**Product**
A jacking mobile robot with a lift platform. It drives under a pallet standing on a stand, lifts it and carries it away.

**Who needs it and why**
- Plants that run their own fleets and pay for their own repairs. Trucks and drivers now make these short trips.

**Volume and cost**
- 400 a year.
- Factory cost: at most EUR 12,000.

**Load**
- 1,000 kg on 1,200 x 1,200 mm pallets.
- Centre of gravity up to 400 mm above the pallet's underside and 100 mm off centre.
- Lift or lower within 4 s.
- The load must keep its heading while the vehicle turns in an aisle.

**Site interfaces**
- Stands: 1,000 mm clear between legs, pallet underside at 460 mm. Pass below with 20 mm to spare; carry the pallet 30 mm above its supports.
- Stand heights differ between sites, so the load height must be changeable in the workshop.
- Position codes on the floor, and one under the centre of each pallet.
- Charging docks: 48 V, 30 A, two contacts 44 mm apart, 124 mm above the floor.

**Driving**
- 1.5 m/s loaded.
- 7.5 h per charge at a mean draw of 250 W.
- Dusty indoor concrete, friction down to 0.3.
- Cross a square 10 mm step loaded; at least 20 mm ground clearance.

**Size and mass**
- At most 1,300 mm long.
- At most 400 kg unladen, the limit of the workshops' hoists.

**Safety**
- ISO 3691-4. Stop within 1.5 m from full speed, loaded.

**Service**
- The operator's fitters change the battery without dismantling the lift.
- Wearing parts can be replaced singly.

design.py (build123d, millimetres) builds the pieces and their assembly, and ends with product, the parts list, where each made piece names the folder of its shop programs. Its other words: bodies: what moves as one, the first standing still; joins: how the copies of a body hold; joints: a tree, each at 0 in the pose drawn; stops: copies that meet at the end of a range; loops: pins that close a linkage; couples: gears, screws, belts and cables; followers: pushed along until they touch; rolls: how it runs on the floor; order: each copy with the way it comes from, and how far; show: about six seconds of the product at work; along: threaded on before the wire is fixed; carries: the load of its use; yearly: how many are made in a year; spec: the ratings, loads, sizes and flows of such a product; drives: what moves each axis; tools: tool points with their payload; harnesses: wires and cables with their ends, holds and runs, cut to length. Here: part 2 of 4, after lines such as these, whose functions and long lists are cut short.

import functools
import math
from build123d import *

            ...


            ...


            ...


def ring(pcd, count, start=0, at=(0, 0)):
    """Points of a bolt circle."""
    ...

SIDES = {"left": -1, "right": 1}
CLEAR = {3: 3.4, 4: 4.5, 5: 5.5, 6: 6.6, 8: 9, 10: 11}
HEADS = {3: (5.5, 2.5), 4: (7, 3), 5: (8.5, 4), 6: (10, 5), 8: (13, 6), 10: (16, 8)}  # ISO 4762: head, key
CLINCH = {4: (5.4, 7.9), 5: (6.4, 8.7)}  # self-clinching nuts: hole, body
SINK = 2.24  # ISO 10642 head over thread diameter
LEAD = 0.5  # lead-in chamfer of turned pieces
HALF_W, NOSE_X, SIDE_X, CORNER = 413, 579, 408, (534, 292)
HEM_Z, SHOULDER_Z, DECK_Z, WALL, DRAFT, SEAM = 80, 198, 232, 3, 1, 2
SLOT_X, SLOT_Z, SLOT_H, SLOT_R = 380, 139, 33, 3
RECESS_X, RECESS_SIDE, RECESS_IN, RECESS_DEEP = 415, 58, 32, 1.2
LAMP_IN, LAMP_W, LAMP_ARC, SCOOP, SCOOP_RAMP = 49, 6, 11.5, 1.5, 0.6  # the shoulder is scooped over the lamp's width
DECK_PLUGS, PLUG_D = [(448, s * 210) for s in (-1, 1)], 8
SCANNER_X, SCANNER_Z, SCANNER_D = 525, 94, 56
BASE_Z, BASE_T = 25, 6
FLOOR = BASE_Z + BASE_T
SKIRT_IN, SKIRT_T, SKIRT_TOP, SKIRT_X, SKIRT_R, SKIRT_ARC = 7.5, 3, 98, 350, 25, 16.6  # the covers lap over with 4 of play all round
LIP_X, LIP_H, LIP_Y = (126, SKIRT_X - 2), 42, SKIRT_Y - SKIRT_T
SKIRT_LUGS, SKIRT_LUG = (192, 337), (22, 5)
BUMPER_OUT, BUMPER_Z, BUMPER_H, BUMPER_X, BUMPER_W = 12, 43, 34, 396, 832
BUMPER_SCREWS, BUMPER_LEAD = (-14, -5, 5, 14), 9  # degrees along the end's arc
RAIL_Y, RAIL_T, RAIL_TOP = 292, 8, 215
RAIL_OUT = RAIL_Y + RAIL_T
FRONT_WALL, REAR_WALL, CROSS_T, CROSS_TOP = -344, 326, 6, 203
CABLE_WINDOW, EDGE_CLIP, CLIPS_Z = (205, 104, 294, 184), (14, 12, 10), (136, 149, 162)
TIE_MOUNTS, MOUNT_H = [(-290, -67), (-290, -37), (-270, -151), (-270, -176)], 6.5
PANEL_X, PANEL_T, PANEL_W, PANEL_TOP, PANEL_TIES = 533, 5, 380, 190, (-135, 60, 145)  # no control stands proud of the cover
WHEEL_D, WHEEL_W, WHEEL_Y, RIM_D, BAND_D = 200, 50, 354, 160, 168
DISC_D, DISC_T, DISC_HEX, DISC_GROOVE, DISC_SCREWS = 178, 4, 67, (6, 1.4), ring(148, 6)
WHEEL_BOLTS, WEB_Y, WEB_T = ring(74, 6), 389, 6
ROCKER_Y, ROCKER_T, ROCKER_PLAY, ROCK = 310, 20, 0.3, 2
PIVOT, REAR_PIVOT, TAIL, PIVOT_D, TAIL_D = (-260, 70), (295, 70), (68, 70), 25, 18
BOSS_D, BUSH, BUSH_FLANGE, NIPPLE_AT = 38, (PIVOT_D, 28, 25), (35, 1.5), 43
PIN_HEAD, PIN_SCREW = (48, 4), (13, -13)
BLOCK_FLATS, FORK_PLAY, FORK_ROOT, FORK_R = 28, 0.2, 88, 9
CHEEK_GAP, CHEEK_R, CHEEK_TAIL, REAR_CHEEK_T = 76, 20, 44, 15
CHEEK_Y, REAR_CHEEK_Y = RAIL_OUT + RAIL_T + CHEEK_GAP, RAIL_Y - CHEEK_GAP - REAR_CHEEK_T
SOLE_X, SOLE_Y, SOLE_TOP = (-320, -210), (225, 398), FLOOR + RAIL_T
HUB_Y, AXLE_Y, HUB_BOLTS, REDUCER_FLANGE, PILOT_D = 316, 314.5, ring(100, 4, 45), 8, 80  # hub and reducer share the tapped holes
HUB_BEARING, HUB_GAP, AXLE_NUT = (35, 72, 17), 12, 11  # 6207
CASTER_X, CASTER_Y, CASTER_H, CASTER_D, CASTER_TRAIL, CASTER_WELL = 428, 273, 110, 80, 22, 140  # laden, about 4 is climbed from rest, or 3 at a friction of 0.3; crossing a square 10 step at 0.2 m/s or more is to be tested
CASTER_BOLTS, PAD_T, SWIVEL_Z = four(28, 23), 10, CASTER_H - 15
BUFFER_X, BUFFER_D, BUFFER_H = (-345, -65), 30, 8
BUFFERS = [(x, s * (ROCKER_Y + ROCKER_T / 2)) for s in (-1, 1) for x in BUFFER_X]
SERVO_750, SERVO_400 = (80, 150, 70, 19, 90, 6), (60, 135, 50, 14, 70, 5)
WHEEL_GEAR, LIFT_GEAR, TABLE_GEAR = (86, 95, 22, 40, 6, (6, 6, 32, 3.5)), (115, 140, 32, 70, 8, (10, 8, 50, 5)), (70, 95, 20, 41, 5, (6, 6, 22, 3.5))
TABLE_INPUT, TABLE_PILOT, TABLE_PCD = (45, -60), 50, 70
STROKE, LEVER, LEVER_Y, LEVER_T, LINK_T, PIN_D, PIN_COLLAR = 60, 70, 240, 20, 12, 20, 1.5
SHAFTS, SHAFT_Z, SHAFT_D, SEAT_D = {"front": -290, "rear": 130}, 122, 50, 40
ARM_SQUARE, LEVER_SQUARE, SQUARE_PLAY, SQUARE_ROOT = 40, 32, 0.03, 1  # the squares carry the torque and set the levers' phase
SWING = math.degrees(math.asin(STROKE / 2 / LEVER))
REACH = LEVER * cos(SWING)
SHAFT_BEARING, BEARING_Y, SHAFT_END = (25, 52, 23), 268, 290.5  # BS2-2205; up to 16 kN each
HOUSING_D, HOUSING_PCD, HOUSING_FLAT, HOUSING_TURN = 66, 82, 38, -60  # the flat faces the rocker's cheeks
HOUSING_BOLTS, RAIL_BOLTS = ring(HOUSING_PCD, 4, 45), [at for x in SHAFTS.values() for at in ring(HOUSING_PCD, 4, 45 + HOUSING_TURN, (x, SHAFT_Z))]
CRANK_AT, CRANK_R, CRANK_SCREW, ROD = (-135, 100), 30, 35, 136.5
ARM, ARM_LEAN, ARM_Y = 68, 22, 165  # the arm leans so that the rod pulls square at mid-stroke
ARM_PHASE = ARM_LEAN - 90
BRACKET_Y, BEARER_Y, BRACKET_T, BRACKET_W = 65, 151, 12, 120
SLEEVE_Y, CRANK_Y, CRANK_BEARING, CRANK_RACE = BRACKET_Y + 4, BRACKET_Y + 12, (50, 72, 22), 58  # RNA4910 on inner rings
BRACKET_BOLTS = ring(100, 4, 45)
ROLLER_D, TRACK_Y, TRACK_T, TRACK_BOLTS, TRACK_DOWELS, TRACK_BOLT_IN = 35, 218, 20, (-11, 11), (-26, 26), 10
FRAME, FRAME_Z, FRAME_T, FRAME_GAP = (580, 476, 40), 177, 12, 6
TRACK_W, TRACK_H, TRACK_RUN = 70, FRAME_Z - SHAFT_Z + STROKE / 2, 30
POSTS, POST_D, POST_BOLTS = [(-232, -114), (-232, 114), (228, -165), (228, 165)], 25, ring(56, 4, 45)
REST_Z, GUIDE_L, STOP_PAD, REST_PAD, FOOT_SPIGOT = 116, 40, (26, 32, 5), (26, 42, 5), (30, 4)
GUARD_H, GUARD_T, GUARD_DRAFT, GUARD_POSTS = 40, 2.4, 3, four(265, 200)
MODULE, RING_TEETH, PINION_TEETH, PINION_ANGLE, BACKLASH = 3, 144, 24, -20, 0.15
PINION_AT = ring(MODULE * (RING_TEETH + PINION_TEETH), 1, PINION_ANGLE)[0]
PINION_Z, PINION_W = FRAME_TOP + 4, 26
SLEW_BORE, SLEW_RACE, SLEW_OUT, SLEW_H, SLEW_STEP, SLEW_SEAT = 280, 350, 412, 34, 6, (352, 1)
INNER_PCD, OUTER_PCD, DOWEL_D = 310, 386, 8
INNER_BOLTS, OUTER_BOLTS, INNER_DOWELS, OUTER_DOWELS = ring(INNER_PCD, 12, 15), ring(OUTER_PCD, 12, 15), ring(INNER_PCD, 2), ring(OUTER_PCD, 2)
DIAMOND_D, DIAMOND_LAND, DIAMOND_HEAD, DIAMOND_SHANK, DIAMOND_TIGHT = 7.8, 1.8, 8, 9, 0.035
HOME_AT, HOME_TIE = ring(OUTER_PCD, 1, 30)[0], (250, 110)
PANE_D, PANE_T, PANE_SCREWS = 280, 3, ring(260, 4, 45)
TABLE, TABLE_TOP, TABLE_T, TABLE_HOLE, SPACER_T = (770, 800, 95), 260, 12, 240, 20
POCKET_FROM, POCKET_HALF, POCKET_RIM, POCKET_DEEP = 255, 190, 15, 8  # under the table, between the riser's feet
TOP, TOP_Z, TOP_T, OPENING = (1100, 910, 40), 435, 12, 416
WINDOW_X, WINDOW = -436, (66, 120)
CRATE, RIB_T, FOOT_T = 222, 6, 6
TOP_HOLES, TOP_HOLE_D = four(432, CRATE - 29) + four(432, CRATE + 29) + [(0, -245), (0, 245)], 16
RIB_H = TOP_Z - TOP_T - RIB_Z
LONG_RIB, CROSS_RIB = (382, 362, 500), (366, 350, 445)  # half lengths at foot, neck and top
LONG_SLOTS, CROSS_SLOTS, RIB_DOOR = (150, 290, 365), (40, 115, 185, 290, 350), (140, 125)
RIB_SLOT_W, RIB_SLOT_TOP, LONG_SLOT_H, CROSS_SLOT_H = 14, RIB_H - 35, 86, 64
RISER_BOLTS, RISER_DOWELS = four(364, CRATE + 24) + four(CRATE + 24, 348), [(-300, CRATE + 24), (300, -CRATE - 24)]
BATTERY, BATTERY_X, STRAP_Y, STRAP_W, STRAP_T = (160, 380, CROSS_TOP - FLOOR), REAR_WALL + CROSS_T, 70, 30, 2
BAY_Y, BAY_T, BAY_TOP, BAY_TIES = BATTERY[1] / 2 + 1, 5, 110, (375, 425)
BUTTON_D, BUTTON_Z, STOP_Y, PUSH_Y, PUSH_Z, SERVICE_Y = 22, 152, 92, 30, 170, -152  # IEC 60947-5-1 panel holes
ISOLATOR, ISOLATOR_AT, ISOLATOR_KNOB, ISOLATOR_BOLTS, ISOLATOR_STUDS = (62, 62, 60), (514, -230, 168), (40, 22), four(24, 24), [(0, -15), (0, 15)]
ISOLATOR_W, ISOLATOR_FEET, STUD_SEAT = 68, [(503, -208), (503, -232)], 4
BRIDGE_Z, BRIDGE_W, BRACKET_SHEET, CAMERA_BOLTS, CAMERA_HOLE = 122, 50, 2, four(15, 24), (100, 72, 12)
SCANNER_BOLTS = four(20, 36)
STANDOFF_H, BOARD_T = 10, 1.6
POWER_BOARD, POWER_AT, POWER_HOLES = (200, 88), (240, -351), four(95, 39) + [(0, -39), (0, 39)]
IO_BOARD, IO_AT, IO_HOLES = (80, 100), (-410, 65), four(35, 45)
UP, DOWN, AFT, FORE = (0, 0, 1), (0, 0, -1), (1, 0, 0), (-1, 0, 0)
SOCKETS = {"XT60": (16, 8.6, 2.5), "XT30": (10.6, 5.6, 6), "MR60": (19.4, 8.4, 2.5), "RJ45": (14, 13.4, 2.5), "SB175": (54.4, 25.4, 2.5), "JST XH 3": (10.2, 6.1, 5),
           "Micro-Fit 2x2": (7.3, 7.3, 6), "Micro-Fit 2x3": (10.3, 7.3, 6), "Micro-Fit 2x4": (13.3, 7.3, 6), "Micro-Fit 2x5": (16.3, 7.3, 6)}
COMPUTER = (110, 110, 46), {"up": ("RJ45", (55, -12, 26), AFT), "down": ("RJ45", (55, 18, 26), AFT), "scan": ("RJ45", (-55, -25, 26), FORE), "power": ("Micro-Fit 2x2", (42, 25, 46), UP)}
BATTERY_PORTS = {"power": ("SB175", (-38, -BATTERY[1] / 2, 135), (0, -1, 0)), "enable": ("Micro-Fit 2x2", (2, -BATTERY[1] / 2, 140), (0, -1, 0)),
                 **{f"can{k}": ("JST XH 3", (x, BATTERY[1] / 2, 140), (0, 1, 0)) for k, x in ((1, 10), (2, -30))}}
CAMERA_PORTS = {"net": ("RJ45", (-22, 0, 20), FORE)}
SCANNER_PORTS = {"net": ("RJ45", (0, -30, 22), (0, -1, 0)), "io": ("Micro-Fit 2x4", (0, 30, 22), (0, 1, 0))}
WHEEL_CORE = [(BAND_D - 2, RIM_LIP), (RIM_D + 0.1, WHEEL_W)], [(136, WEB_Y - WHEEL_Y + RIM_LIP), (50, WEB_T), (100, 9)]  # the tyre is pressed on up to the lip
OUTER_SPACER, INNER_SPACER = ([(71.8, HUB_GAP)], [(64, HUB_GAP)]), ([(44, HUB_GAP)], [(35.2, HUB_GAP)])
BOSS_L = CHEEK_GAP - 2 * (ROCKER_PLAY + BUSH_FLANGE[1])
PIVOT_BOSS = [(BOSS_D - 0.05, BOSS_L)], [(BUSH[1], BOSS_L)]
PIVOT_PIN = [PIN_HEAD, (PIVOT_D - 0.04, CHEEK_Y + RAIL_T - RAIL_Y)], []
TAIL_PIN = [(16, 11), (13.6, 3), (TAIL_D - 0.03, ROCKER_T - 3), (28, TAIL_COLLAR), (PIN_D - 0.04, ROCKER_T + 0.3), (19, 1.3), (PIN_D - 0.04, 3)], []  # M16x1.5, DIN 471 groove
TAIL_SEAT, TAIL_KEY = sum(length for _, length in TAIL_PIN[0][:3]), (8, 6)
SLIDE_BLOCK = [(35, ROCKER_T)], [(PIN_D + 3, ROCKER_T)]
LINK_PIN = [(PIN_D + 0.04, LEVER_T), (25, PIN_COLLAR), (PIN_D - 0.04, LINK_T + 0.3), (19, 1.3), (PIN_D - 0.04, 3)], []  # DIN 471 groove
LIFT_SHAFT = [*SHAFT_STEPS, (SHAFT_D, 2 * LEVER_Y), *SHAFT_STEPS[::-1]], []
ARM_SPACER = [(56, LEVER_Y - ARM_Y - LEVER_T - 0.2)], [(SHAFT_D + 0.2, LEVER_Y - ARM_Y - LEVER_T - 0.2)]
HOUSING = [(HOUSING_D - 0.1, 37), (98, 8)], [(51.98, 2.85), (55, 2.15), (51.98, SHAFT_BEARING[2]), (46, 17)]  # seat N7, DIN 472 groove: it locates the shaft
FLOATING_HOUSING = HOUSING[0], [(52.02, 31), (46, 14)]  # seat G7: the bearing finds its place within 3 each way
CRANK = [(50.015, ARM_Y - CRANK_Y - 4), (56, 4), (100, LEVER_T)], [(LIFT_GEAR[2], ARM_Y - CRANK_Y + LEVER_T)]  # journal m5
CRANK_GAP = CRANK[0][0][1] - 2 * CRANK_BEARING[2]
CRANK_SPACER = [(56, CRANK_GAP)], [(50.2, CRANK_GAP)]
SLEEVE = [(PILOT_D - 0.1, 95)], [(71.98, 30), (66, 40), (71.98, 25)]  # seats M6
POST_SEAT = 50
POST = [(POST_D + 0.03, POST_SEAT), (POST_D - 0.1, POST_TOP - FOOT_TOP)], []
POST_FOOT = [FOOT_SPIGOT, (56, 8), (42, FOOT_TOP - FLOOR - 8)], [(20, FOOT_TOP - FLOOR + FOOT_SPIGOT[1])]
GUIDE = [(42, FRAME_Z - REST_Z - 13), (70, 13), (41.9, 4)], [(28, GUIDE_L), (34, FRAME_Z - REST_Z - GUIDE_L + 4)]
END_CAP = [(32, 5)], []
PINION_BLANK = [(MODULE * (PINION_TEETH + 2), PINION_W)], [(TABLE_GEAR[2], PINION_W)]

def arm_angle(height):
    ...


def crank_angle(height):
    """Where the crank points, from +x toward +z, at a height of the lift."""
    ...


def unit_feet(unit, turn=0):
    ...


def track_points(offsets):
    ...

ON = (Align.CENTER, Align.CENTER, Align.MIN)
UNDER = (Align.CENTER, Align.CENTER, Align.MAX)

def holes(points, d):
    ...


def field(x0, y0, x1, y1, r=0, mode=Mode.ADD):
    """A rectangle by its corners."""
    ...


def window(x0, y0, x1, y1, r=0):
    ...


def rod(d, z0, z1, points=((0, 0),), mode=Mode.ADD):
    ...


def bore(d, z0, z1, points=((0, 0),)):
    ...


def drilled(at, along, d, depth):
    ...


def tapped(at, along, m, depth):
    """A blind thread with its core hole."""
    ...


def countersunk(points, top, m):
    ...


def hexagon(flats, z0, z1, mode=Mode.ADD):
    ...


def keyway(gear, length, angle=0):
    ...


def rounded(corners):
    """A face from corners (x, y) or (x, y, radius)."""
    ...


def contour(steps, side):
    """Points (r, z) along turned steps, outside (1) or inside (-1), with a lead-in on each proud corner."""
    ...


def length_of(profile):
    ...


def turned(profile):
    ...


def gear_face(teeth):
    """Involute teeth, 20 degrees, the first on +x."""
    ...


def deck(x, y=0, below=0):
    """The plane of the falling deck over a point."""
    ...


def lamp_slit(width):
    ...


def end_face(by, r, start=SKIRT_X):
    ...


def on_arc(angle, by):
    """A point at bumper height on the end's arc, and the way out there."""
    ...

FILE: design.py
def make_wheel_core():
    with BuildPart() as p:
        add(turned(WHEEL_CORE))
        bore(CLEAR[8], 0, WHEEL_W, WHEEL_BOLTS)
        for x, y in DISC_SCREWS:
            tapped((x, y, length_of(WHEEL_CORE)), DOWN, 4, 10)
    return p.part


def make_outer_spacer(): return turned(OUTER_SPACER)
def make_inner_spacer(): return turned(INNER_SPACER)


def make_pivot_boss():
    """Takes a bush at each end, with a grease chamber between them."""
    with BuildPart() as p:
        add(turned(PIVOT_BOSS))
        drilled((0, 0, NIPPLE_AT), AFT, 6, BOSS_D)
    return p.part


def make_pivot_pin():
    """A screw through its head keeps it in and stops it from turning."""
    with BuildPart() as p:
        add(turned(PIVOT_PIN))
        bore(CLEAR[5], 0, PIN_HEAD[1], [PIN_SCREW])
    return p.part


def make_tail_pin():
    with BuildPart() as p:
        add(turned(TAIL_PIN))
        hexagon(TAIL_KEY[0], length_of(TAIL_PIN) - TAIL_KEY[1], length_of(TAIL_PIN), Mode.SUBTRACT)
        drilled((0, 0, length_of(TAIL_PIN)), DOWN, TAIL_KEY[0] + 0.2, TAIL_KEY[1] + 3)
    return p.part


def make_slide_block():
    with BuildPart() as p:
        add(turned(SLIDE_BLOCK))
        Box(BLOCK_FLATS, 40, ROCKER_T, align=ON, mode=Mode.INTERSECT)
    return p.part


# ---------------------------------------------------------------- lift
# The squares: across flats, the shoulder, the open end, and the diameter that they are milled from
SQUARES = [(LEVER_SQUARE - SQUARE_PLAY, SHAFT_END + s * LEVER_Y, SHAFT_END + s * (LEVER_Y + LEVER_T + 2), SEAT_D) for s in (-1, 1)]
SQUARES.append((ARM_SQUARE - SQUARE_PLAY, SHAFT_END + ARM_Y, SHAFT_END + LEVER_Y + 2, SHAFT_D))


def make_lift_shaft():
    with BuildPart() as p:
        add(turned(LIFT_SHAFT))
        for turn in range(0, 360, 90):
            with BuildSketch(Plane.XZ.rotated((0, 0, turn))):
                for flats, shoulder, end, _ in SQUARES:
                    field(flats / 2, shoulder, SHAFT_D, end, SQUARE_ROOT)
            extrude(amount=SHAFT_D / 2, both=True, mode=Mode.SUBTRACT)
        tapped((0, 0, 0), UP, 6, 14)
        tapped((0, 0, 2 * SHAFT_END), DOWN, 6, 14)
    return p.part


def make_link_pin(): return turned(LINK_PIN)
def make_arm_spacer(): return turned(ARM_SPACER)


def shaft_housing(profile):
    with BuildPart() as p:
        add(turned(profile))
        split(bisect_by=Plane.YZ.offset(HOUSING_FLAT), keep=Keep.BOTTOM)
        countersunk(HOUSING_BOLTS, length_of(profile), 6)
    return p.part


def make_bearing_housing(): return shaft_housing(HOUSING)
def make_floating_housing(): return shaft_housing(FLOATING_HOUSING)


def arm(hub, tip, length, angle=0):
    """A tapered arm between two round ends."""
    lean = math.degrees(math.acos((hub - tip) / length))
    with BuildSketch(mode=Mode.PRIVATE) as s:
        Circle(hub)
        with Locations((length, 0)):
            Circle(tip)
        add(rounded([(x + r * cos(lean), k * r * sin(lean)) for x, r, k in ((0, hub, -1), (length, tip, -1), (length, tip, 1), (0, hub, 1))]))
    return s.sketch.rotate(Axis.Z, angle)


def lever(face):
    """The chamfers of its square hole clear the root of the shaft's shoulder."""
    with BuildPart() as p:
        extrude(face, LEVER_T)
        chamfer([e for f in p.faces().filter_by(Plane.XY) for e in f.inner_wires().sort_by(SortBy.LENGTH)[-1].edges()], SQUARE_ROOT)
    return p.part


def bell_crank_face():
    with BuildSketch(mode=Mode.PRIVATE) as s:
        add([arm(34, 18, LEVER), arm(34, 20, LEVER, 90)])
        RectangleRounded(LEVER_SQUARE, LEVER_SQUARE, LEVER_SQUARE / 8, mode=Mode.SUBTRACT)
        holes([(LEVER, 0)], 16)
        holes([(0, LEVER)], PIN_D)
    return s.sketch


def drive_arm_face():
    with BuildSketch(mode=Mode.PRIVATE) as s:
        add(arm(38, 20, ARM, ARM_PHASE))
        RectangleRounded(ARM_SQUARE, ARM_SQUARE, ARM_SQUARE / 8, mode=Mode.SUBTRACT)
        holes(ring(2 * ARM, 1, ARM_PHASE), PIN_D)
    return s.sketch


def make_bell_crank(): return lever(bell_crank_face())
def make_drive_arm(): return lever(drive_arm_face())


def make_crank():
    """A disc crank whose journal runs in bearings of its own, so that the reducer takes torque only."""
    with BuildPart() as p:
        add(turned(CRANK))
        bore(PIN_D, length_of(CRANK) - LEVER_T - 1, length_of(CRANK), [(-CRANK_R, 0)])
        keyway(LIFT_GEAR, length_of(CRANK))
        drilled((0, 0, CRANK_SCREW), (0, -1, 0), 6, 30)
    return p.part


def make_crank_spacer():
    with BuildPart() as p:
        add(turned(CRANK_SPACER))
        drilled((0, 0, CRANK_SCREW - CRANK_BEARING[2]), (0, -1, 0), 7, 30)  # way for the set screw
    return p.part


def make_crank_sleeve():
    with BuildPart() as p:
        add(turned(SLEEVE))
        drilled((0, 0, CRANK_SCREW + CRANK_Y - SLEEVE_Y), (0, -1, 0), 18, PILOT_D)  # way to the set screw
    return p.part


def link(length):
    with BuildPart() as p:
        with BuildSketch() as s:
            field(0, -13, length, 13)
            with Locations((0, 0), (length, 0)):
                Circle(19)
            fillet([v for v in s.vertices() if abs(v.Y) > 1], 20)
            holes([(0, 0), (length, 0)], PIN_D + 3)
        extrude(amount=LINK_T)
    return p.part


def make_connecting_rod(): return link(ROD)
def make_tie_link(): return link(SHAFTS["rear"] - SHAFTS["front"])


def track_face(stock=0):
    """About the roller's axis. With stock: the blank, before top and running face are machined."""
    half = [(TRACK_RUN / 2, ROLLER_D / 2 - stock), (TRACK_RUN / 2, ROLLER_D / 2 + 10), (TRACK_W / 2, TRACK_H - 22), (TRACK_W / 2, TRACK_H + stock)]
    return rounded([*half, *[(-x, z) for x, z in half[::-1]]])


def make_roller_track():
    with BuildPart() as p:
        extrude(track_face(), TRACK_T)
        for x in TRACK_BOLTS:
            tapped((x, TRACK_H, TRACK_BOLT_IN), (0, -1, 0), 6, 15)
        for x in TRACK_DOWELS:
            drilled((x, TRACK_H, TRACK_BOLT_IN), (0, -1, 0), DOWEL_D + 0.05, 11)
    return p.part


def make_lift_frame():
    with BuildPart() as p:
        with BuildSketch():
            RectangleRounded(*FRAME)
            holes([(0, 0)], SLEW_BORE)
            holes(POSTS, 42)
            holes([PINION_AT], TABLE_PILOT)
            holes(INNER_BOLTS, 10)
            holes(INNER_DOWELS + track_points(TRACK_DOWELS), DOWEL_D)
            holes([HOME_AT], 12)
            holes(GUARD_POSTS, 5)
            holes([(x + u, y + v) for x, y in POSTS for u, v in POST_BOLTS], CLEAR[6])
            holes(track_points(TRACK_BOLTS), CLEAR[6])
        extrude(amount=FRAME_T)
        bore(SLEW_SEAT[0], FRAME_T - SLEW_SEAT[1], FRAME_T)  # faced, and left bare of paint
        countersunk(ring(TABLE_PCD, 4, 45, PINION_AT), FRAME_T, 5)
    return p.part


def make_guide_post():
    with BuildPart() as p:
        add(turned(POST))
        tapped((0, 0, length_of(POST)), DOWN, 6, 14)
    return p.part


def make_post_foot():
    with BuildPart() as p:
        add(turned(POST_FOOT))
        drilled((0, 0, length_of(POST_FOOT)), DOWN, POST_D, POST_SEAT)
        chamfer(p.faces().sort_by(Axis.Z)[-1].inner_wires().edges(), LEAD)
    return p.part


def make_guide_housing():
    with BuildPart() as p:
        add(turned(GUIDE))
        bore(6, 0, length_of(GUIDE), POST_BOLTS)
    return p.part


def make_end_cap():
    with BuildPart() as p:
        add(turned(END_CAP))
        countersunk([(0, 0)], length_of(END_CAP), 6)
    return p.part


# ---------------------------------------------------------------- table and riser
def make_pinion():
    with BuildPart() as p:
        extrude(gear_face(PINION_TEETH), PINION_W, dir=UP)
        with BuildSketch(Plane.XZ):
            Polygon((0, 0), *contour(PINION_BLANK[1], -1), (0, PINION_W), align=None)
        revolve(axis=Axis.Z, mode=Mode.SUBTRACT)
        keyway(TABLE_GEAR, PINION_W)
    return p.part


def make_ring_table():
    with BuildPart() as p:
        with BuildSketch():
            Circle(SLEW_OUT / 2)
            holes([(0, 0)], SLEW_RACE + 6)
            holes(OUTER_BOLTS, CLEAR[10])
            holes(OUTER_DOWELS, DOWEL_D)
        extrude(amount=SPACER_T)
    return p.part


def table_pockets():
    with BuildSketch(mode=Mode.PRIVATE) as face:
        for s in (-1, 1):
            field(s * POCKET_FROM, -POCKET_HALF, s * (TABLE[0] / 2 - POCKET_RIM), POCKET_HALF, 20)
            field(-POCKET_HALF, s * POCKET_FROM, POCKET_HALF, s * (TABLE[1] / 2 - POCKET_RIM), 20)
    return face.sketch


def make_table():
    with BuildPart() as p:
        with BuildSketch():
            RectangleRounded(*TABLE)
            holes([(0, 0)], TABLE_HOLE)
            holes(RISER_BOLTS, 10)
            holes(RISER_DOWELS, DOWEL_D)
            holes(OUTER_DOWELS, DOWEL_D + 0.1)
            holes(PANE_SCREWS, 5)
        extrude(amount=TABLE_T)
        extrude(table_pockets(), POCKET_DEEP, mode=Mode.SUBTRACT)
        countersunk(OUTER_BOLTS, TABLE_T, 10)
    return p.part


def make_camera_window():
    with BuildPart() as p:
        with BuildSketch():
            Circle(PANE_D / 2)
            holes(PANE_SCREWS, 6)
        extrude(amount=PANE_T)
    return p.part


def make_riser_foot():
    x, y, land = LONG_RIB[0], CROSS_RIB[0], CRATE + 44
    with BuildPart() as p:
        with BuildSketch():
            RectangleRounded(2 * x, 2 * land, 12)
            RectangleRounded(2 * land, 2 * y, 12)
            RectangleRounded(2 * CRATE - 40, 2 * CRATE - 40, 30, mode=Mode.SUBTRACT)
            for s in (-1, 1):
                window(s * (CRATE + 20), 20 - CRATE, s * (x + 30), CRATE - 20, 20)
                window(20 - CRATE, s * (CRATE + 20), CRATE - 20, s * (y + 30), 20)
            holes(RISER_BOLTS, 12)
            holes(RISER_DOWELS[:1], DOWEL_D + 0.3)
            with Locations(RISER_DOWELS[1]):  # a slot toward the other dowel takes up the welds' shrinkage
                SlotOverall(14, DOWEL_D + 0.3, math.degrees(math.atan2(*RISER_DOWELS[1][::-1])), mode=Mode.SUBTRACT)
        extrude(amount=FOOT_T)
    return p.part


def riser_wall_face(long):
    """A wall of the egg-crate without its half laps; its ends are the gussets."""
    (foot, neck, top), slots, high = (LONG_RIB, LONG_SLOTS, LONG_SLOT_H) if long else (CROSS_RIB, CROSS_SLOTS, CROSS_SLOT_H)
    with BuildSketch(mode=Mode.PRIVATE) as face:
        half = [(foot, 0), (foot, 4), (neck, 20), (top, RIB_H - 4), (top, RIB_H)]
        Polygon(*half, *[(-x, z) for x, z in half[::-1]], align=None)
        with Locations(*[(s * x, RIB_SLOT_TOP - high / 2) for x in slots for s in (-1, 1)]):
            SlotOverall(high, RIB_SLOT_W, rotation=90, mode=Mode.SUBTRACT)
        if long:
            window(-RIB_DOOR[0] / 2, -20, RIB_DOOR[0] / 2, RIB_DOOR[1], 8)
    return face.sketch


def riser_wall(long):
    with BuildPart() as p:
        with BuildSketch():
            add(riser_wall_face(long))
            with Locations(*[(s * CRATE, RIB_H * long) for s in (-1, 1)]):
                Rectangle(RIB_T + 0.4, RIB_H, mode=Mode.SUBTRACT)
        extrude(amount=RIB_T)
    return p.part


def make_riser_long_wall(): return riser_wall(long=True)
def make_riser_cross_wall(): return riser_wall(long=False)


def make_top_plate():
    with BuildPart() as p:
        with BuildSketch():
            RectangleRounded(*TOP)
            holes([(0, 0)], OPENING)
            holes(TOP_HOLES, TOP_HOLE_D)
            with Locations((WINDOW_X, 0)):
                RectangleRounded(*WINDOW, 6, mode=Mode.SUBTRACT)
        extrude(amount=TOP_T)
    return p.part


def board(size, points):
    with BuildPart() as p:
        with BuildSketch():
            Rectangle(*size)
            holes(points, 3.2)
        extrude(amount=BOARD_T)
    return p.part


def make_power_board(): return board(POWER_BOARD, POWER_HOLES)
def make_io_board(): return board(IO_BOARD, IO_HOLES)


# ---------------------------------------------------------------- standard parts
def make_screw(name):
    """ISO4762, ISO7380, ISO10642, ISO4017 or ISO4026, such as "ISO4762 M6x16"."""
    norm, size = name.split(" M")
    m, length = map(int, size.split("x"))
    head, key = HEADS[m]
    with BuildPart() as p:
        rod(m, -length, 0)
        if norm == "ISO4762":
            rod(head, 0, m)
            hexagon(key, 0.45 * m, m, Mode.SUBTRACT)
        elif norm == "ISO4017":
            hexagon(head, 0, 0.64 * m)
        elif norm == "ISO7380":
            with BuildSketch(Plane.XZ):
                with BuildLine():
                    Polyline((0.38 * m, 0.55 * m), (0, 0.55 * m), (0, 0), (0.95 * m, 0), (0.95 * m, 0.08 * m))
                    RadiusArc((0.38 * m, 0.55 * m), (0.95 * m, 0.08 * m), m)
                make_face()
            revolve(axis=Axis.Z)
            hexagon(0.6 * m, 0.15 * m, m, Mode.SUBTRACT)
        else:
            if norm == "ISO10642":
                Cone(m / 2, SINK * m / 2, (SINK - 1) * m / 2, align=UNDER)
            hexagon((0.6 if norm == "ISO10642" else 0.5) * m, -0.44 * m, 0, Mode.SUBTRACT)
    return p.part


def make_ring(inside, outside, width):
    with BuildPart() as p:
        rod(outside, 0, width)
        if inside:
            bore(inside, 0, width)
    return p.part

def make_diamond_pin():
    """z = 0 is the face that it stands on; its two lands lie along y."""
    waist = DIAMOND_LAND / 2 + math.sqrt(DIAMOND_D ** 2 - DIAMOND_LAND ** 2) / 2 * tan(30)
    with BuildPart() as p:
        rod(DIAMOND_D, 0, DIAMOND_HEAD)
        chamfer(p.edges().sort_by(Axis.Z)[-1], 2 * LEAD)
        extrude(rounded([(waist, 0), (0, waist / tan(30)), (-waist, 0), (0, -waist / tan(30))]), DIAMOND_HEAD, mode=Mode.INTERSECT)
        rod(DOWEL_D + DIAMOND_TIGHT, -DIAMOND_SHANK, 0)  # u6 in H7, so that it neither turns nor walks out
        chamfer(p.edges().sort_by(Axis.Z)[0], LEAD)
    return p.part


def make_pivot_bush():
    with BuildPart() as p:
        add([make_ring(*BUSH), make_ring(PIVOT_D, *BUSH_FLANGE)])
    return p.part


def make_grease_nipple():
    with BuildPart() as p:
        rod(6, -4.5, 0)
        hexagon(7, 0, 3)
        rod(4.5, 3, 7)
        with Locations((0, 0, 7)):
            Cone(3.25, 2, 3, align=ON)
    return p.part


def make_bearing_ring(size, outer):
    d, big, width = size
    race = d + 0.32 * (big - d)
    return make_ring(race + 0.6, big, width) if outer else make_ring(d, race, width)


def make_nut(m, flats, high):
    with BuildPart() as p:
        hexagon(flats, 0, high)
        bore(m, 0, high)
    return p.part


def make_clinch_nut(m):
    with BuildPart() as p:
        rod(CLINCH[m][0], -0.9, 0)
        rod(CLINCH[m][1], 0, 2)
        bore(m, -0.9, 2)
    return p.part


def make_locknut():
    with BuildPart() as p:
        add(make_ring(35, 50, AXLE_NUT))
        with PolarLocations(25, 4):
            Box(5, 6, AXLE_NUT, align=ON, mode=Mode.SUBTRACT)
        add(make_ring(44, 54, 3), mode=Mode.SUBTRACT)  # collar of the locking insert
        with Locations((0, 0, AXLE_NUT - 1)):
            add(make_ring(44, 54, 1), mode=Mode.SUBTRACT)
    return p.part


def make_circlip(inside, t=1.2, outside=None):
    with BuildPart() as p:
        add(make_ring(inside, outside or inside + 7, t))
        with Locations((inside / 2, 0)):
            Box(12, 3, 6, mode=Mode.SUBTRACT)
    return p.part


def make_key(gear, less=0):
    """Lies as on its shaft, along z about z = 0."""
    width, high, length, deep = gear[5]
    with BuildPart(mode=Mode.PRIVATE) as p:
        with BuildSketch(Plane.YZ.offset(gear[2] / 2 - deep)):
            SlotOverall(length, width - less, rotation=90)
        extrude(amount=high)
    return p.part


def make_standoff(m, flats, high):
    with BuildPart() as p:
        hexagon(flats, 0, high)
        rod(m, -1.8 * m, 0)
        bore(m, high - 2.4 * m, high)
    return p.part


# ---------------------------------------------------------------- bought units
def servo_leads(servo):
    """Where the power and the encoder lead leave the connector box, toward the motor's tail."""
    return [(servo[0] / 2 + 9, y, -servo[0] - 5) for y in (-10, 10)]


def make_servo_case(servo):
    flange, length, pilot, shaft, pcd, m = servo
    with BuildPart() as p:
        with BuildSketch():
            RectangleRounded(flange, flange, 4)
            holes(ring(pcd, 4, 45), CLEAR[m])
        extrude(amount=-10)
        for z0, z1, less in ((10, length - 62, 0), (length - 62, length - 60, 2), (length - 60, length - 26, 0), (length - 26, length, 4)):  # stator, brake, encoder
            with BuildSketch(Plane.XY.offset(-z0)):
                Rectangle(flange - less, flange - less)
                Rectangle(pcd - 2 * m - less, pcd - 2 * m - less, rotation=45, mode=Mode.INTERSECT)
            extrude(amount=z0 - z1)
        with Locations((flange / 2 + 7, 0, 10 - flange)):
            Box(20, 34, 30)
        rod(pilot, 0, 3)
        bore(shaft + 0.4, -12, 3)
        bore(flange / 2 + 1, 20 - length, -12)
    return p.part


def make_servo_rotor(servo):
    with BuildPart() as p:
        rod(servo[3], 20.2 - servo[1], 30)
        rod(servo[0] / 2, 62 - servo[1], -12.2)
        with Locations((servo[3] / 2, 0, 18)):  # the shaft's key
            Box(5, 5, 22)
    return p.part


def adapter_turn(gear):
    """A wheel motor stands on its corner, so that a driver passes it to the reducer's screws."""
    return 45 * (gear == WHEEL_GEAR)


def make_reducer_case(gear):
    body, length, shaft, _, m, _ = gear
    with BuildPart() as p:
        rod(body, 25 - length, 0)
        if gear == WHEEL_GEAR:
            with BuildSketch():
                RectangleRounded(90, 90, 10)
            extrude(amount=-REDUCER_FLANGE)
            bore(CLEAR[m], -REDUCER_FLANGE, 0, HUB_BOLTS)
        else:
            bore(m, -16, 0, BRACKET_BOLTS)
        with BuildSketch(Plane.XY.offset(-length)):
            RectangleRounded(SERVO_750[0], SERVO_750[0], 4, rotation=adapter_turn(gear))
        extrude(amount=25)
        rod(PILOT_D, 0, 3.5)
        bore(SERVO_750[2], -length, 4 - length)
        bore(shaft + 8.4, -length, 4)
        bore(56.4, 30.8 - length, -8)
        bore(SERVO_750[5], -length, 14 - length, ring(SERVO_750[4], 4, 45 + adapter_turn(gear)))
    return p.part


def make_reducer_output(gear, inside):
    _, _, shaft, out, _, key = gear
    with BuildPart() as p:
        rod(56, -inside, -8.2)
        rod(shaft + 8, -9, {WHEEL_GEAR: 4, LIFT_GEAR: CRANK_Y - BRACKET_Y, TABLE_GEAR: PINION_Z - FRAME_Z}[gear])
        rod(shaft - 0.02, 0, out)
        with Locations((0, 0, out - 2 - key[2] / 2)):
            add(make_key(gear, 0.03), mode=Mode.SUBTRACT)  # keyseat P9
        if gear == TABLE_GEAR:
            rod(9.6, -71, -inside)
            bore(6, out - 16, out)
    return p.part


def make_reducer_input(servo, length):
    """Clamping hub and first stage; z = 0 is the motor's flange."""
    with BuildPart() as p:
        rod(servo[3] + 9, 5, length)
        rod(*((56, 31, length) if servo == SERVO_750 else (34, 6, 14)))
        bore(servo[3], 5, 31)
        with Locations((servo[3] / 2, 0, 18)):
            Box(5.2, 5, 26, mode=Mode.SUBTRACT)
    return p.part


def make_angle_reducer():
    body, length, shaft, _, m, _ = TABLE_GEAR
    face = Plane((0, *TABLE_INPUT), AFT, (0, -1, 0))
    with BuildPart() as p:
        with BuildSketch():
            RectangleRounded(body, body, 6)
        extrude(amount=-length)
        with Locations(face):
            Box(SERVO_400[0], SERVO_400[0], 12, align=ON)
        rod(TABLE_PILOT, 0, 5)
        bore(shaft + 8.4, -9, 5)
        bore(56.4, -48.5, -8)
        bore(10, -72, -48)
        bore(m, -14, 0, ring(TABLE_PCD, 4, 45))
        drilled(face.origin, face.z_dir, SERVO_400[2], 4)
        drilled(face.origin, face.z_dir, SERVO_400[3] + 9.4, 40.2)
        drilled(face.offset(5.8).origin, face.z_dir, 34.4, 8.4)
        for at in ring(SERVO_400[4], 4, 45):
            drilled(face.from_local_coords(at), face.z_dir, SERVO_400[5], 14)
    return p.part


def make_slewing_inner():
    with BuildPart() as p:
        add(make_ring(SLEW_BORE, SLEW_RACE - 2, SLEW_H))
        with Locations((0, 0, 20)):
            Torus(SLEW_RACE / 2, 6)  # the row of balls
        bore(CLEAR[10], 0, SLEW_H, INNER_BOLTS)
        bore(18, SLEW_H - 10, SLEW_H, INNER_BOLTS)
        bore(DOWEL_D + 0.05, 0, 12, INNER_DOWELS)
    return p.part


def make_slewing_gear():
    with BuildPart() as p:
        extrude(gear_face(RING_TEETH), PINION_W - 2, dir=UP)
        rod(SLEW_OUT, 0, SLEW_H)
        bore(SLEW_RACE + 2, 0, SLEW_H)
        with Locations((0, 0, 20 - SLEW_STEP)):
            Torus(SLEW_RACE / 2, 6.2, mode=Mode.SUBTRACT)
        bore(10, SLEW_H - 22, SLEW_H, OUTER_BOLTS)
        bore(DOWEL_D + 0.05, SLEW_H - 12, SLEW_H, OUTER_DOWELS)
        bore(14, 0, 6, [HOME_AT])  # home mark
    return p.part


def make_tyre():
    with BuildPart() as p:
        rod(WHEEL_D, 0, WHEEL_W)
        fillet(p.edges().filter_by(GeomType.CIRCLE), 5)
        bore(BAND_D, 0, WHEEL_W)
    return p.part


def make_caster_plate():
    with BuildPart() as p:
        with BuildSketch(Plane.XY.offset(CASTER_H)):
            RectangleRounded(76, 66, 8)
            holes(CASTER_BOLTS, 8)
        extrude(amount=-10)
        rod(62, SWIVEL_Z, SWIVEL_Z + 5)
        rod(24, SWIVEL_Z - 4, SWIVEL_Z)
        rod(40, SWIVEL_Z - 7, SWIVEL_Z - 4)
    return p.part


def make_caster_fork():
    neck, toe = SWIVEL_Z - 10, CASTER_D / 2 - 14
    with BuildPart() as p:
        rod(68, neck - 1, SWIVEL_Z - 0.1)
        bore(24.2, SWIVEL_Z - 4, SWIVEL_Z)
        bore(40.2, SWIVEL_Z - 7.1, SWIVEL_Z - 3.9)
        extrude(Plane.XZ * rounded([(-22, neck), (CASTER_TRAIL - 10, toe, 10), (CASTER_TRAIL + 16, toe, 10), (30, neck)]), 7, both=True)
        with Locations(Plane((CASTER_TRAIL, 0, CASTER_D / 2), AFT, (0, 1, 0))):
            rod(14, -29, 29)
            rod(22, 26, 29)
            rod(22, -29, -26)
    return p.part


def make_caster_wheel():
    with BuildPart() as p:
        rod(CASTER_D, 7.3, 29.5)
        fillet(p.edges().filter_by(GeomType.CIRCLE), 3)
        bore(14.2, 0, 30)
        bore(23, 25.8, 30)
    return p.part


def make_buffer():
    with BuildPart() as p:
        rod(BUFFER_D, 0, BUFFER_H)
        rod(6, -BASE_T, 0)
    return p.part


def make_roller_stud():
    """KR35; z = 0 is the lever's face."""
    with BuildPart() as p:
        rod(16, -19.5, 32.5)
        rod(27, -2.5, 0)
        rod(27, -19.5, -17)
    return p.part


def make_roller_ring():
    with BuildPart() as p:
        rod(ROLLER_D, -18.8, -0.8)
        bore(16.1, -19, 0)
        bore(27.4, -2.6, 0)
        bore(27.4, -19, -16.9)
    return p.part


def socket_row(out):
    return (1, 0, 0) if out[1] else (0, 1, 0)


def sockets(ports):
    for plug, at, out in ports.values():
        with Locations(Plane(at, socket_row(out), out)):
            Box(*SOCKETS[plug], align=UNDER, mode=Mode.SUBTRACT)


def make_unit(unit):
    """A finned case with a screw foot at each corner."""
    (length, width, high), ports = unit
    with BuildPart() as p:
        Box(length, width, high, align=ON)
        with Locations(*[(x, y, 4) for x, y in unit_feet(unit)]):
            Box(11, 11, high, align=ON, mode=Mode.SUBTRACT)
        bore(CLEAR[4], 0, 4, unit_feet(unit))
        with Locations((-length / 5, 0, high)), GridLocations(0, 7, 1, int(width / 7) - 1):
            Box(length / 3, 4, 8, mode=Mode.SUBTRACT)
        sockets(ports)
        if unit is COMPUTER:  # Wi-Fi aerials
            rod(9, high, high + 50, [(-43, -35), (-43, 35)])
    return p.part


def make_battery():
    with BuildPart() as p:
        Box(*BATTERY[:2], BATTERY[2] - 22, align=ON)
        Box(BATTERY[0] - 16, BATTERY[1] - 16, BATTERY[2], align=ON)  # lid
        fillet(p.edges().filter_by(Axis.Z), 5)
        with Locations((0, -STRAP_Y, BATTERY[2]), (0, STRAP_Y, BATTERY[2])):
            Box(BATTERY[0] - 20, STRAP_W, 2, align=ON)
        with Locations(*[(0, s * 135, BATTERY[2]) for s in (-1, 1)]):  # hand grips
            Box(100, 30, 40, mode=Mode.SUBTRACT)
        sockets(BATTERY_PORTS)
    return p.part


def make_camera(hole):
    with BuildPart() as p:
        with BuildSketch():
            RectangleRounded(44, 58, 4)
            holes(CAMERA_BOLTS, hole)
        extrude(amount=5)
        Box(44, 38, 34, align=ON)
        rod(38, 34, 42)  # ring light
        bore(24, 36, 42)
        rod(16, 36, 45)
        sockets(CAMERA_PORTS)
    return p.part


def make_laser_scanner():
    with BuildPart() as p:
        with BuildSketch():
            RectangleRounded(56, 82, 4)
            holes(SCANNER_BOLTS, CLEAR[4])
        extrude(amount=4)
        Box(60, 60, SLOT_Z - WALL - SCANNER_Z - 3, align=ON)
        rod(SCANNER_D, 0, SLOT_Z + SLOT_H - SCANNER_Z - 2)
        chamfer(p.edges().sort_by(Axis.Z)[-1], 3)
        sockets(SCANNER_PORTS)
    return p.part


def make_safety_edge():
    with BuildPart() as p:
        rows = ((-1, 7), (-0.8, 2.5), (-0.35, 0), (0.35, 0), (0.8, 2.5), (1, 7))
        loft([Plane.XY.offset(BUMPER_Z + k * BUMPER_H / 2) * end_face(back - BUMPER_OUT, 40 - back) for k, back in rows], ruled=True)
        extrude(end_face(SKIRT_IN, SKIRT_R + SKIRT_T, 300), SKIRT_TOP, mode=Mode.SUBTRACT)
        half = [(SKIRT_X + 6, HALF_W - 5), (BUMPER_X, BUMPER_W / 2), (700, BUMPER_W / 2)]  # its ends run out into the skirt
        extrude(rounded([*half, *[(x, -y) for x, y in half[::-1]]]), SKIRT_TOP, mode=Mode.INTERSECT)
        for angle in BUMPER_SCREWS:
            drilled(*on_arc(angle, SKIRT_IN + 1), 4, 9)
    return p.part


def make_status_lamp():
    under = deck(RECESS_X, below=WALL + RECESS_DEEP)
    with BuildPart() as p:
        extrude(Plane.XY.offset(SHOULDER_Z + 4) * lamp_slit(LAMP_W + 8), 20)
        split(bisect_by=under, keep=Keep.BOTTOM)
        extrude(Plane.XY.offset(SHOULDER_Z + 4) * lamp_slit(LAMP_W - 0.3), 20)
        split(bisect_by=under.offset(WALL), keep=Keep.BOTTOM)
    return p.part


def make_deck_plug():
    with BuildPart() as p:
        Cone(6, 4.5, 1.2, align=ON)
        rod(PLUG_D - 0.6, -WALL - 0.4, 0)
        with Locations((0, 0, -WALL - 0.4)):
            Cone(3, PLUG_D / 2 + 0.3, 2, align=UNDER)
    return p.part


def make_button_head(kind):
    """The operator of a 22 mm panel device; z = 0 is the panel's face."""
    with BuildPart() as p:
        rod(BUTTON_D, -PANEL_T - 10, 0)
        rod(30, 0, 23 if kind == "push" else 14)
        if kind == "stop":
            rod(20, 14, 20)
            rod(40, 20, 31)
            fillet(p.edges().sort_by(Axis.Z)[-1], 6)
        elif kind == "socket":
            rod(26, 14, 24)  # its cap
        else:
            rod(22, 23, 26)
    return p.part


def make_contact_block():
    with BuildPart() as p:
        Box(40, 40, 36, align=UNDER)
        bore(BUTTON_D, -12, 0)
    return p.part


def make_isolator_knob():
    """z = 0 is the face of the switch's body."""
    across, high = ISOLATOR_KNOB
    with BuildPart() as p:
        rod(across, 0, PANEL_T + 6)
        Box(10, across - 2, PANEL_T + high, align=ON)
        rod(10, -12, 0)
        rod(16, -12, -8)
    return p.part


def make_isolator_body():
    deep = ISOLATOR[2]
    with BuildPart() as p:
        Box(*ISOLATOR, align=UNDER)
        fillet(p.edges().filter_by(Axis.Z), 5)
        rod(16, -deep - STUD_SEAT, -deep, ISOLATOR_STUDS)
        rod(8, -deep - 17, -deep, ISOLATOR_STUDS)
        with Locations((0, 0, -deep)):
            Box(30, 2, 18, align=UNDER)  # barrier between the studs
        bore(10, -12, 0)
        bore(16, -12, -8)
        bore(4, -10, 0, ISOLATOR_BOLTS)
    return p.part


def make_tie_mount():
    with BuildPart() as p:
        Box(20, 20, 2, align=ON)
        Box(12, 8, MOUNT_H, align=ON)
        with Locations((0, 0, 2)):
            Box(6, 8, 3, align=ON, mode=Mode.SUBTRACT)
    return p.part


def make_edge_clip():
    """Grips a plate's edge, and its bridge takes a cable tie."""
    across, along, grip = EDGE_CLIP
    with BuildPart() as p:
        with Locations((0, 0, -grip)):
            Box(across, along, grip + 2, align=ON)
            Box(RAIL_T, along, grip, align=ON, mode=Mode.SUBTRACT)
        Box(across, along / 2, MOUNT_H, align=ON)
        with Locations((0, 0, 2)):
            Box(6, along, 3, align=ON, mode=Mode.SUBTRACT)
    return p.part


def make_proximity_switch():
    with BuildPart() as p:
        rod(12, 0, 36)
        rod(9, 36, 40)
    return p.part


# ---------------------------------------------------------------- where each copy goes, in the order of assembly
# Screws into metal are set with medium thread locker, but for those through plastics, which have a nylon patch.
places, bodies, joins, order = {}, {"chassis": []}, [], []
SCREWS = {}


def frame(at, z, x=None):
    return Plane(at, x or ((0, 1, 0) if abs(z[0]) > 0.99 else Vector(AFT) - Vector(z) * z[0]), z).location


def axial(s, x, y, z, way=1):
    """On side s, y from the middle, with its z outward (1) or inward (-1)."""
    return frame((x, s * y, z), (0, s * way, 0))


def upright(s, y, t, x=0, z=0, angle=0):
    """A plate drawn in x and z that lies from y to y + t on side s."""
    return frame((x, s * y + t * (s > 0), z), (0, -1, 0)) * Rot(0, 0, angle)


def spot(place, at=(0, 0, 0)):
    return [round(v, 3) for v in (place * Pos(*at)).position]


def heading(place, way=UP):
    return [round(v, 5) for v in (place * Pos(*way)).position - place.position]


def fit(name, body, where, way=None, travel=None, step=True, **joined):
    """Puts copies of a piece on a body; they come along their own z unless a way is given. step=False: with the step before."""
    many = isinstance(where, list)
    names = []
    for place in where if many else [where]:
        places.setdefault(name, []).append(place)
        names.append(f"{name}-{len(places[name])}")
        put = {"put": [], "from": list(way or heading(place)), "travel": travel or (260 if way == UP else 40)}
        if step and (len(names) == 1 or put["from"] != order[-1]["from"]):
            order.append(put)
        order[-1]["put"].append(names[-1])
    bodies.setdefault(body, []).extend(names)
    for how, others in joined.items():
        joins.extend([n, other, how] for n in names for other in (others if isinstance(others, list) else [others]))
    return names if many else names[0]


def screws(size, body, place, points=((0, 0),), z=0, travel=0):
    kind = {"ISO4762": "Cap screw", "ISO7380": "Button screw", "ISO10642": "Countersunk screw", "ISO4017": "Hex bolt", "ISO4026": "Set screw"}[size.split()[0]]
    name = f"{kind} {size.split()[1]}"
    SCREWS[name] = size
    return fit(name, body, [place * Pos(x, y, z) for x, y in points], travel=travel or int(size.split("x")[1]) + 4)


def from_above(*moves):
    """What the last step puts comes down before it slides into place."""
    step = order[-1]
    order[-1] = {"put": step["put"], "path": [[v * step["travel"] for v in step["from"]], *moves, [0, 0, 240]]}


def group(name, start, way, travel):
    """The steps from start on are done aside; the group then goes in as one."""
    order[start:] = [{"group": name, "steps": order[start:]}, {"put": ["@" + name], "from": list(way), "travel": travel}]


def gearmotor(kind, gear, place, tail, servo, fixed, moving, rotor, travel, turn=Rot()):
    """Reducer with its key, then the servo on its tail; place is the output face."""
    start, watts = len(order), "750" if servo == SERVO_750 else "400"
    fit(f"{kind} reducer", fixed, place)
    output = fit(f"{kind} reducer output", moving, place * turn, step=False)
    fit(f"{kind} reducer input", rotor, tail, step=False)
    fit(f"{kind} key", moving, place * turn * Pos(0, 0, gear[3] - 2 - gear[5][2] / 2), heading(place * turn, AFT), press=output)
    group(f"{rotor} reducer", start, heading(place, DOWN), travel)

    def motor():
        fit(f"Servo {watts} W stator", fixed, tail, heading(tail, DOWN), 34)
        fit(f"Servo {watts} W rotor", rotor, tail, step=False)
        screws(f"ISO4762 M{servo[5]}x20", fixed, tail * Rot(180, 0, 0), ring(servo[4], 4, 45), 10, servo[1] + 15)
    return motor


def bearing(name, place, fixed, moving, way, seat, shaft=None):
    outer = fit(f"{name} outer", fixed, place, way, 70, press=seat)
    return fit(f"{name} inner", moving, place, step=False, press=shaft or [])


def link_on(name, body, s, y, x, z, length, angle, *moves):
    """A link with its two bushes, slid onto its pins and held by rings."""
    start, ends = len(order), [(x, z), (x + length * cos(angle), z + length * sin(angle))]
    eye = fit(name, body, upright(s, y, LINK_T, x, z, angle))
    fit("Link bush", body, [axial(s, u, y, v) for u, v in ends], press=eye)
    group(body, start, (0, s, 0), 17.5)
    from_above(*moves)
    return [axial(s, u, y + LINK_T + 0.35, v) for u, v in ends]


def pivot_boss(body, plate, s, at, y, way):
    """A boss welded into a plate, with its bushes and nipple. It starts at the wall at y, and runs outward (1) or inward (-1)."""
    place = frame((at[0], s * (y + way * (ROCKER_PLAY + BUSH_FLANGE[1])), at[1]), (0, s * way, 0), UP)
    boss = fit("Pivot boss", body, place, travel=35, weld=plate)
    for end in (place, place * Pos(0, 0, BOSS_L) * Rot(180, 0, 0)):
        fit("Pivot bush", body, end * Pos(0, 0, -BUSH_FLANGE[1]), heading(end, DOWN), press=boss)
    fit("Grease nipple", body, place * frame((BOSS_D / 2, 0, NIPPLE_AT), AFT))


def pivot_pin(s, at, y, way):
    """The pin goes in through the face at y, outward (1) or inward (-1)."""
    place = axial(s, at[0], y - way * PIN_HEAD[1], at[1], way) * Rot(0, 0, 90 * (s * way > 0))
    fit("Pivot pin", "chassis", place, heading(place, DOWN), length_of(PIVOT_PIN))
    from_above()
    screws("ISO4762 M5x10", "chassis", place * Pos(*PIN_SCREW) * Rot(180, 0, 0))


ENDS = [Rot(0, 0, 180), Rot(0, 0, 0)]  # front, rear
ON_FLOOR = Pos(0, 0, FLOOR)

# Chassis: MAG fillet welds in a jig, whose mandrel keeps the two brackets' bores in line. Gauge blocks space the cheeks.
# No bead lies inside the battery bay or under a rocker.
# The seats of posts, shafts and pivots are bored after welding, while both sides are still open.
base = fit("Base plate", "chassis", Pos(0, 0, BASE_Z))
feet = fit("Post foot", "chassis", [Pos(x, y, FLOOR - FOOT_SPIGOT[1]) for x, y in POSTS], UP, weld=base)
soles = fit("Cheek foot", "chassis", [Pos(0, 0, SOLE_TOP) * Rot(180, 0, 0), ON_FLOOR], UP, weld=base)
rails = [fit("Rail", "chassis", upright(s, RAIL_Y, RAIL_T), UP, weld=[base, sole]) for s, sole in zip((-1, 1), soles)]
walls = [fit("Cross wall", "chassis", frame((FRONT_WALL - CROSS_T, 0, 0), AFT), UP, weld=[base, *rails, *soles]),
         fit("Rear wall", "chassis", frame((REAR_WALL, 0, 0), AFT), UP, weld=[base, *rails])]
brackets = fit("Gearbox bracket", "chassis", [upright(1, y, BRACKET_T, *CRANK_AT) for y in (BRACKET_Y, BEARER_Y)], UP, weld=[base, walls[0]])
for s, rail, sole in zip((-1, 1), rails, soles):
    for y, to in ((RAIL_OUT, [sole, rail]), (CHEEK_Y, sole)):
        fit("Cheek", "chassis", upright(s, y, RAIL_T, PIVOT[0]), UP, weld=to)
    fit("Rear cheek", "chassis", upright(s, REAR_CHEEK_Y, REAR_CHEEK_T), UP, weld=[base, walls[1]])
    fit("Battery wall", "chassis", upright(s, BAY_Y, BAY_T), UP, weld=[base, walls[1]])
    fit("Skirt lug", "chassis", [upright(s, LIP_Y - SKIRT_LUG[1], SKIRT_LUG[1], k * x) for k in (-1, 1) for x in SKIRT_LUGS], UP, weld=base)
fit("End skirt", "chassis", ENDS, UP, weld=base)
for end in ENDS:
    fit("Safety edge", "chassis", end, heading(end, AFT), 220)
    for angle in BUMPER_SCREWS:
        at, out = on_arc(angle, SKIRT_IN + SKIRT_T)
        screws("ISO4762 M4x10", "chassis", end * frame(at, [-v for v in out]))
fit("Tie mount", "chassis", [ON_FLOOR * Pos(x, y) for x, y in TIE_MOUNTS], glue=base)
for k, (s, x) in enumerate(zip((-1, 1), BAY_TIES), 1):
    fit("Tie mount", "chassis", axial(s, x, BAY_Y + BAY_T, BAY_TOP - 11), travel=10, glue=f"Battery wall-{k}")

# Caster levers, which go in under the rear wall
for side, s in SIDES.items():
    body, start = f"{side} lever", len(order)
    caster_lever = fit("Caster lever", body, upright(s, CASTER_Y - ROCKER_T / 2, ROCKER_T))
    fit("Caster pad", body, Pos(CASTER_X, s * CASTER_Y, CASTER_H), AFT, 90, weld=caster_lever)
    pivot_boss(body, caster_lever, s, REAR_PIVOT, RAIL_Y, -1)
    group(body, start, AFT, 120)
    order[-1] = {"put": order[-1]["put"], "path": [[120, 0, 0], [0, 0, 62], [400, 0, 0]]}
    pivot_pin(s, REAR_PIVOT, REAR_CHEEK_Y, 1)

# Lift drive
lift_gear = axial(1, CRANK_AT[0], BRACKET_Y, CRANK_AT[1])
crank_turn = Rot(0, 0, 180 - crank_angle(0))
lift_motor = gearmotor("Lift", LIFT_GEAR, lift_gear, lift_gear * Pos(0, 0, -LIFT_GEAR[1]) * Rot(0, 0, -90), SERVO_750, "chassis", "crank", "lift rotor", 160, crank_turn)
screws("ISO4762 M8x25", "chassis", lift_gear, BRACKET_BOLTS, BRACKET_T)
lift_motor()
fit("Tie mount", "chassis", Pos(CRANK_AT[0], BRACKET_Y - LIFT_GEAR[1] + 11, CRANK_AT[1] + SERVO_750[0] / 2), glue="Lift reducer-1")
CRANK_PIN = ring(2 * CRANK_R, 1, crank_angle(0), CRANK_AT)[0]
ARM_PIN = ring(2 * ARM, 1, arm_angle(0), (SHAFTS["front"], SHAFT_Z))[0]
ROD_Y, TIE_Y = ARM_Y + LEVER_T + PIN_COLLAR, LEVER_Y + LEVER_T + PIN_COLLAR
start, journal = len(order), axial(1, CRANK_AT[0], CRANK_Y, CRANK_AT[1])
sleeve = fit("Crank sleeve", "chassis", journal * Pos(0, 0, SLEEVE_Y - CRANK_Y), glue=brackets)  # retaining compound
RACES = (0, CRANK_BEARING[2] + CRANK_GAP)
for s, z in zip((-1, 1), RACES):
    fit("Crank bearing outer", "chassis", journal * Pos(0, 0, z), (0, s, 0), 70, press=sleeve)
group("crank sleeve", start, (0, 1, 0), 100)
start = len(order)  # the inner rings go onto the crank under the press, and then slide through the needles
crank = fit("Crank", "crank", journal * crank_turn)
fit("Link pin", "crank", axial(1, CRANK_PIN[0], ARM_Y, CRANK_PIN[1]), press=crank)
fit("Crank bearing inner", "crank", journal * Pos(0, 0, RACES[1]), (0, -1, 0), 90, press=crank)
fit("Crank spacer", "crank", journal * crank_turn * Pos(0, 0, CRANK_BEARING[2]), (0, -1, 0), 70)
fit("Crank bearing inner", "crank", journal, (0, -1, 0), press=crank)
group("crank", start, (0, 1, 0), 88)
from_above()
screws("ISO4026 M6x12", "crank", journal * crank_turn * frame((0, -LIFT_GEAR[2] / 2 - 11.99, CRANK_SCREW), (0, -1, 0)), travel=28)

# Lift shafts: the levers sit on squares between shoulders and circlips. The right bearing locates each shaft, and the left one floats.
tie_pins = {}
for end, x in SHAFTS.items():
    body, start = f"{end} shaft", len(order)
    shaft = fit("Lift shaft", body, axial(1, x, -SHAFT_END, SHAFT_Z) * Rot(0, 0, SWING))
    if end == "front":
        drive_arm = fit("Drive arm", body, upright(1, ARM_Y, LEVER_T, x, SHAFT_Z, -SWING), (0, 1, 0), 130)
        fit("Link pin", body, axial(1, ARM_PIN[0], ARM_Y, ARM_PIN[1]), press=drive_arm)
        fit("Arm spacer", body, axial(1, x, ARM_Y + LEVER_T, SHAFT_Z), travel=110)
    for side, s in SIDES.items():
        bell_crank = fit("Bell crank", body, upright(s, LEVER_Y, LEVER_T, x, SHAFT_Z, -SWING), (0, s, 0), 60)
        fit("Circlip 32", body, axial(s, x, LEVER_Y + LEVER_T + 0.15, SHAFT_Z), snap=shaft)
        tie_pins[end, s] = fit("Link pin", body, axial(s, x + STROKE / 2, LEVER_Y, SHAFT_Z + REACH), press=bell_crank)
        roller = axial(s, x + REACH, LEVER_Y, SHAFT_Z - STROKE / 2)
        fit("Roller stud", body, roller, (0, -s, 0))
        fit("Roller", f"{end} {side} roller", roller, step=False)
        fit("Roller nut", body, roller * Pos(0, 0, LEVER_T))
    group(body, start, UP, 220)
    for s, name in ((1, "Bearing housing"), (-1, "Floating housing")):
        start, seat = len(order), axial(s, x, RAIL_OUT - HOUSING[0][0][1], SHAFT_Z) * Rot(0, 0, -s * HOUSING_TURN)
        housing = fit(name, "chassis", seat)
        bearing("Shaft bearing", axial(s, x, BEARING_Y, SHAFT_Z), "chassis", body, (0, -s, 0), [housing] * (s > 0), shaft)
        if s > 0:
            fit("Circlip 52", "chassis", axial(s, x, BEARING_Y - 0.05, SHAFT_Z, -1), travel=8, snap=housing)
        group(housing.lower(), start, (0, s, 0), 42)
        screws("ISO10642 M6x16", "chassis", seat, HOUSING_BOLTS, length_of(HOUSING))
        cap = axial(s, x, BEARING_Y + SHAFT_BEARING[2], SHAFT_Z)
        fit("End cap", body, cap)
        screws("ISO10642 M6x16", body, cap, z=length_of(END_CAP))


def caster(name, body, x, y):
    at = Pos(x, y, 0)
    fit("Caster plate", body, at, DOWN, 100)
    fit("Caster fork", f"{name} fork", at, step=False)
    fit("Caster wheel", f"{name} caster", [at * axial(s, CASTER_TRAIL, 0, CASTER_D / 2) for s in (-1, 1)], step=False)
    screws("ISO7380 M8x20", body, at, CASTER_BOLTS, CASTER_H + PAD_T)


# Rockers with hubs, drives and wheels
fit("Buffer", "chassis", [ON_FLOOR * Pos(x, y) for x, y in BUFFERS], travel=12)
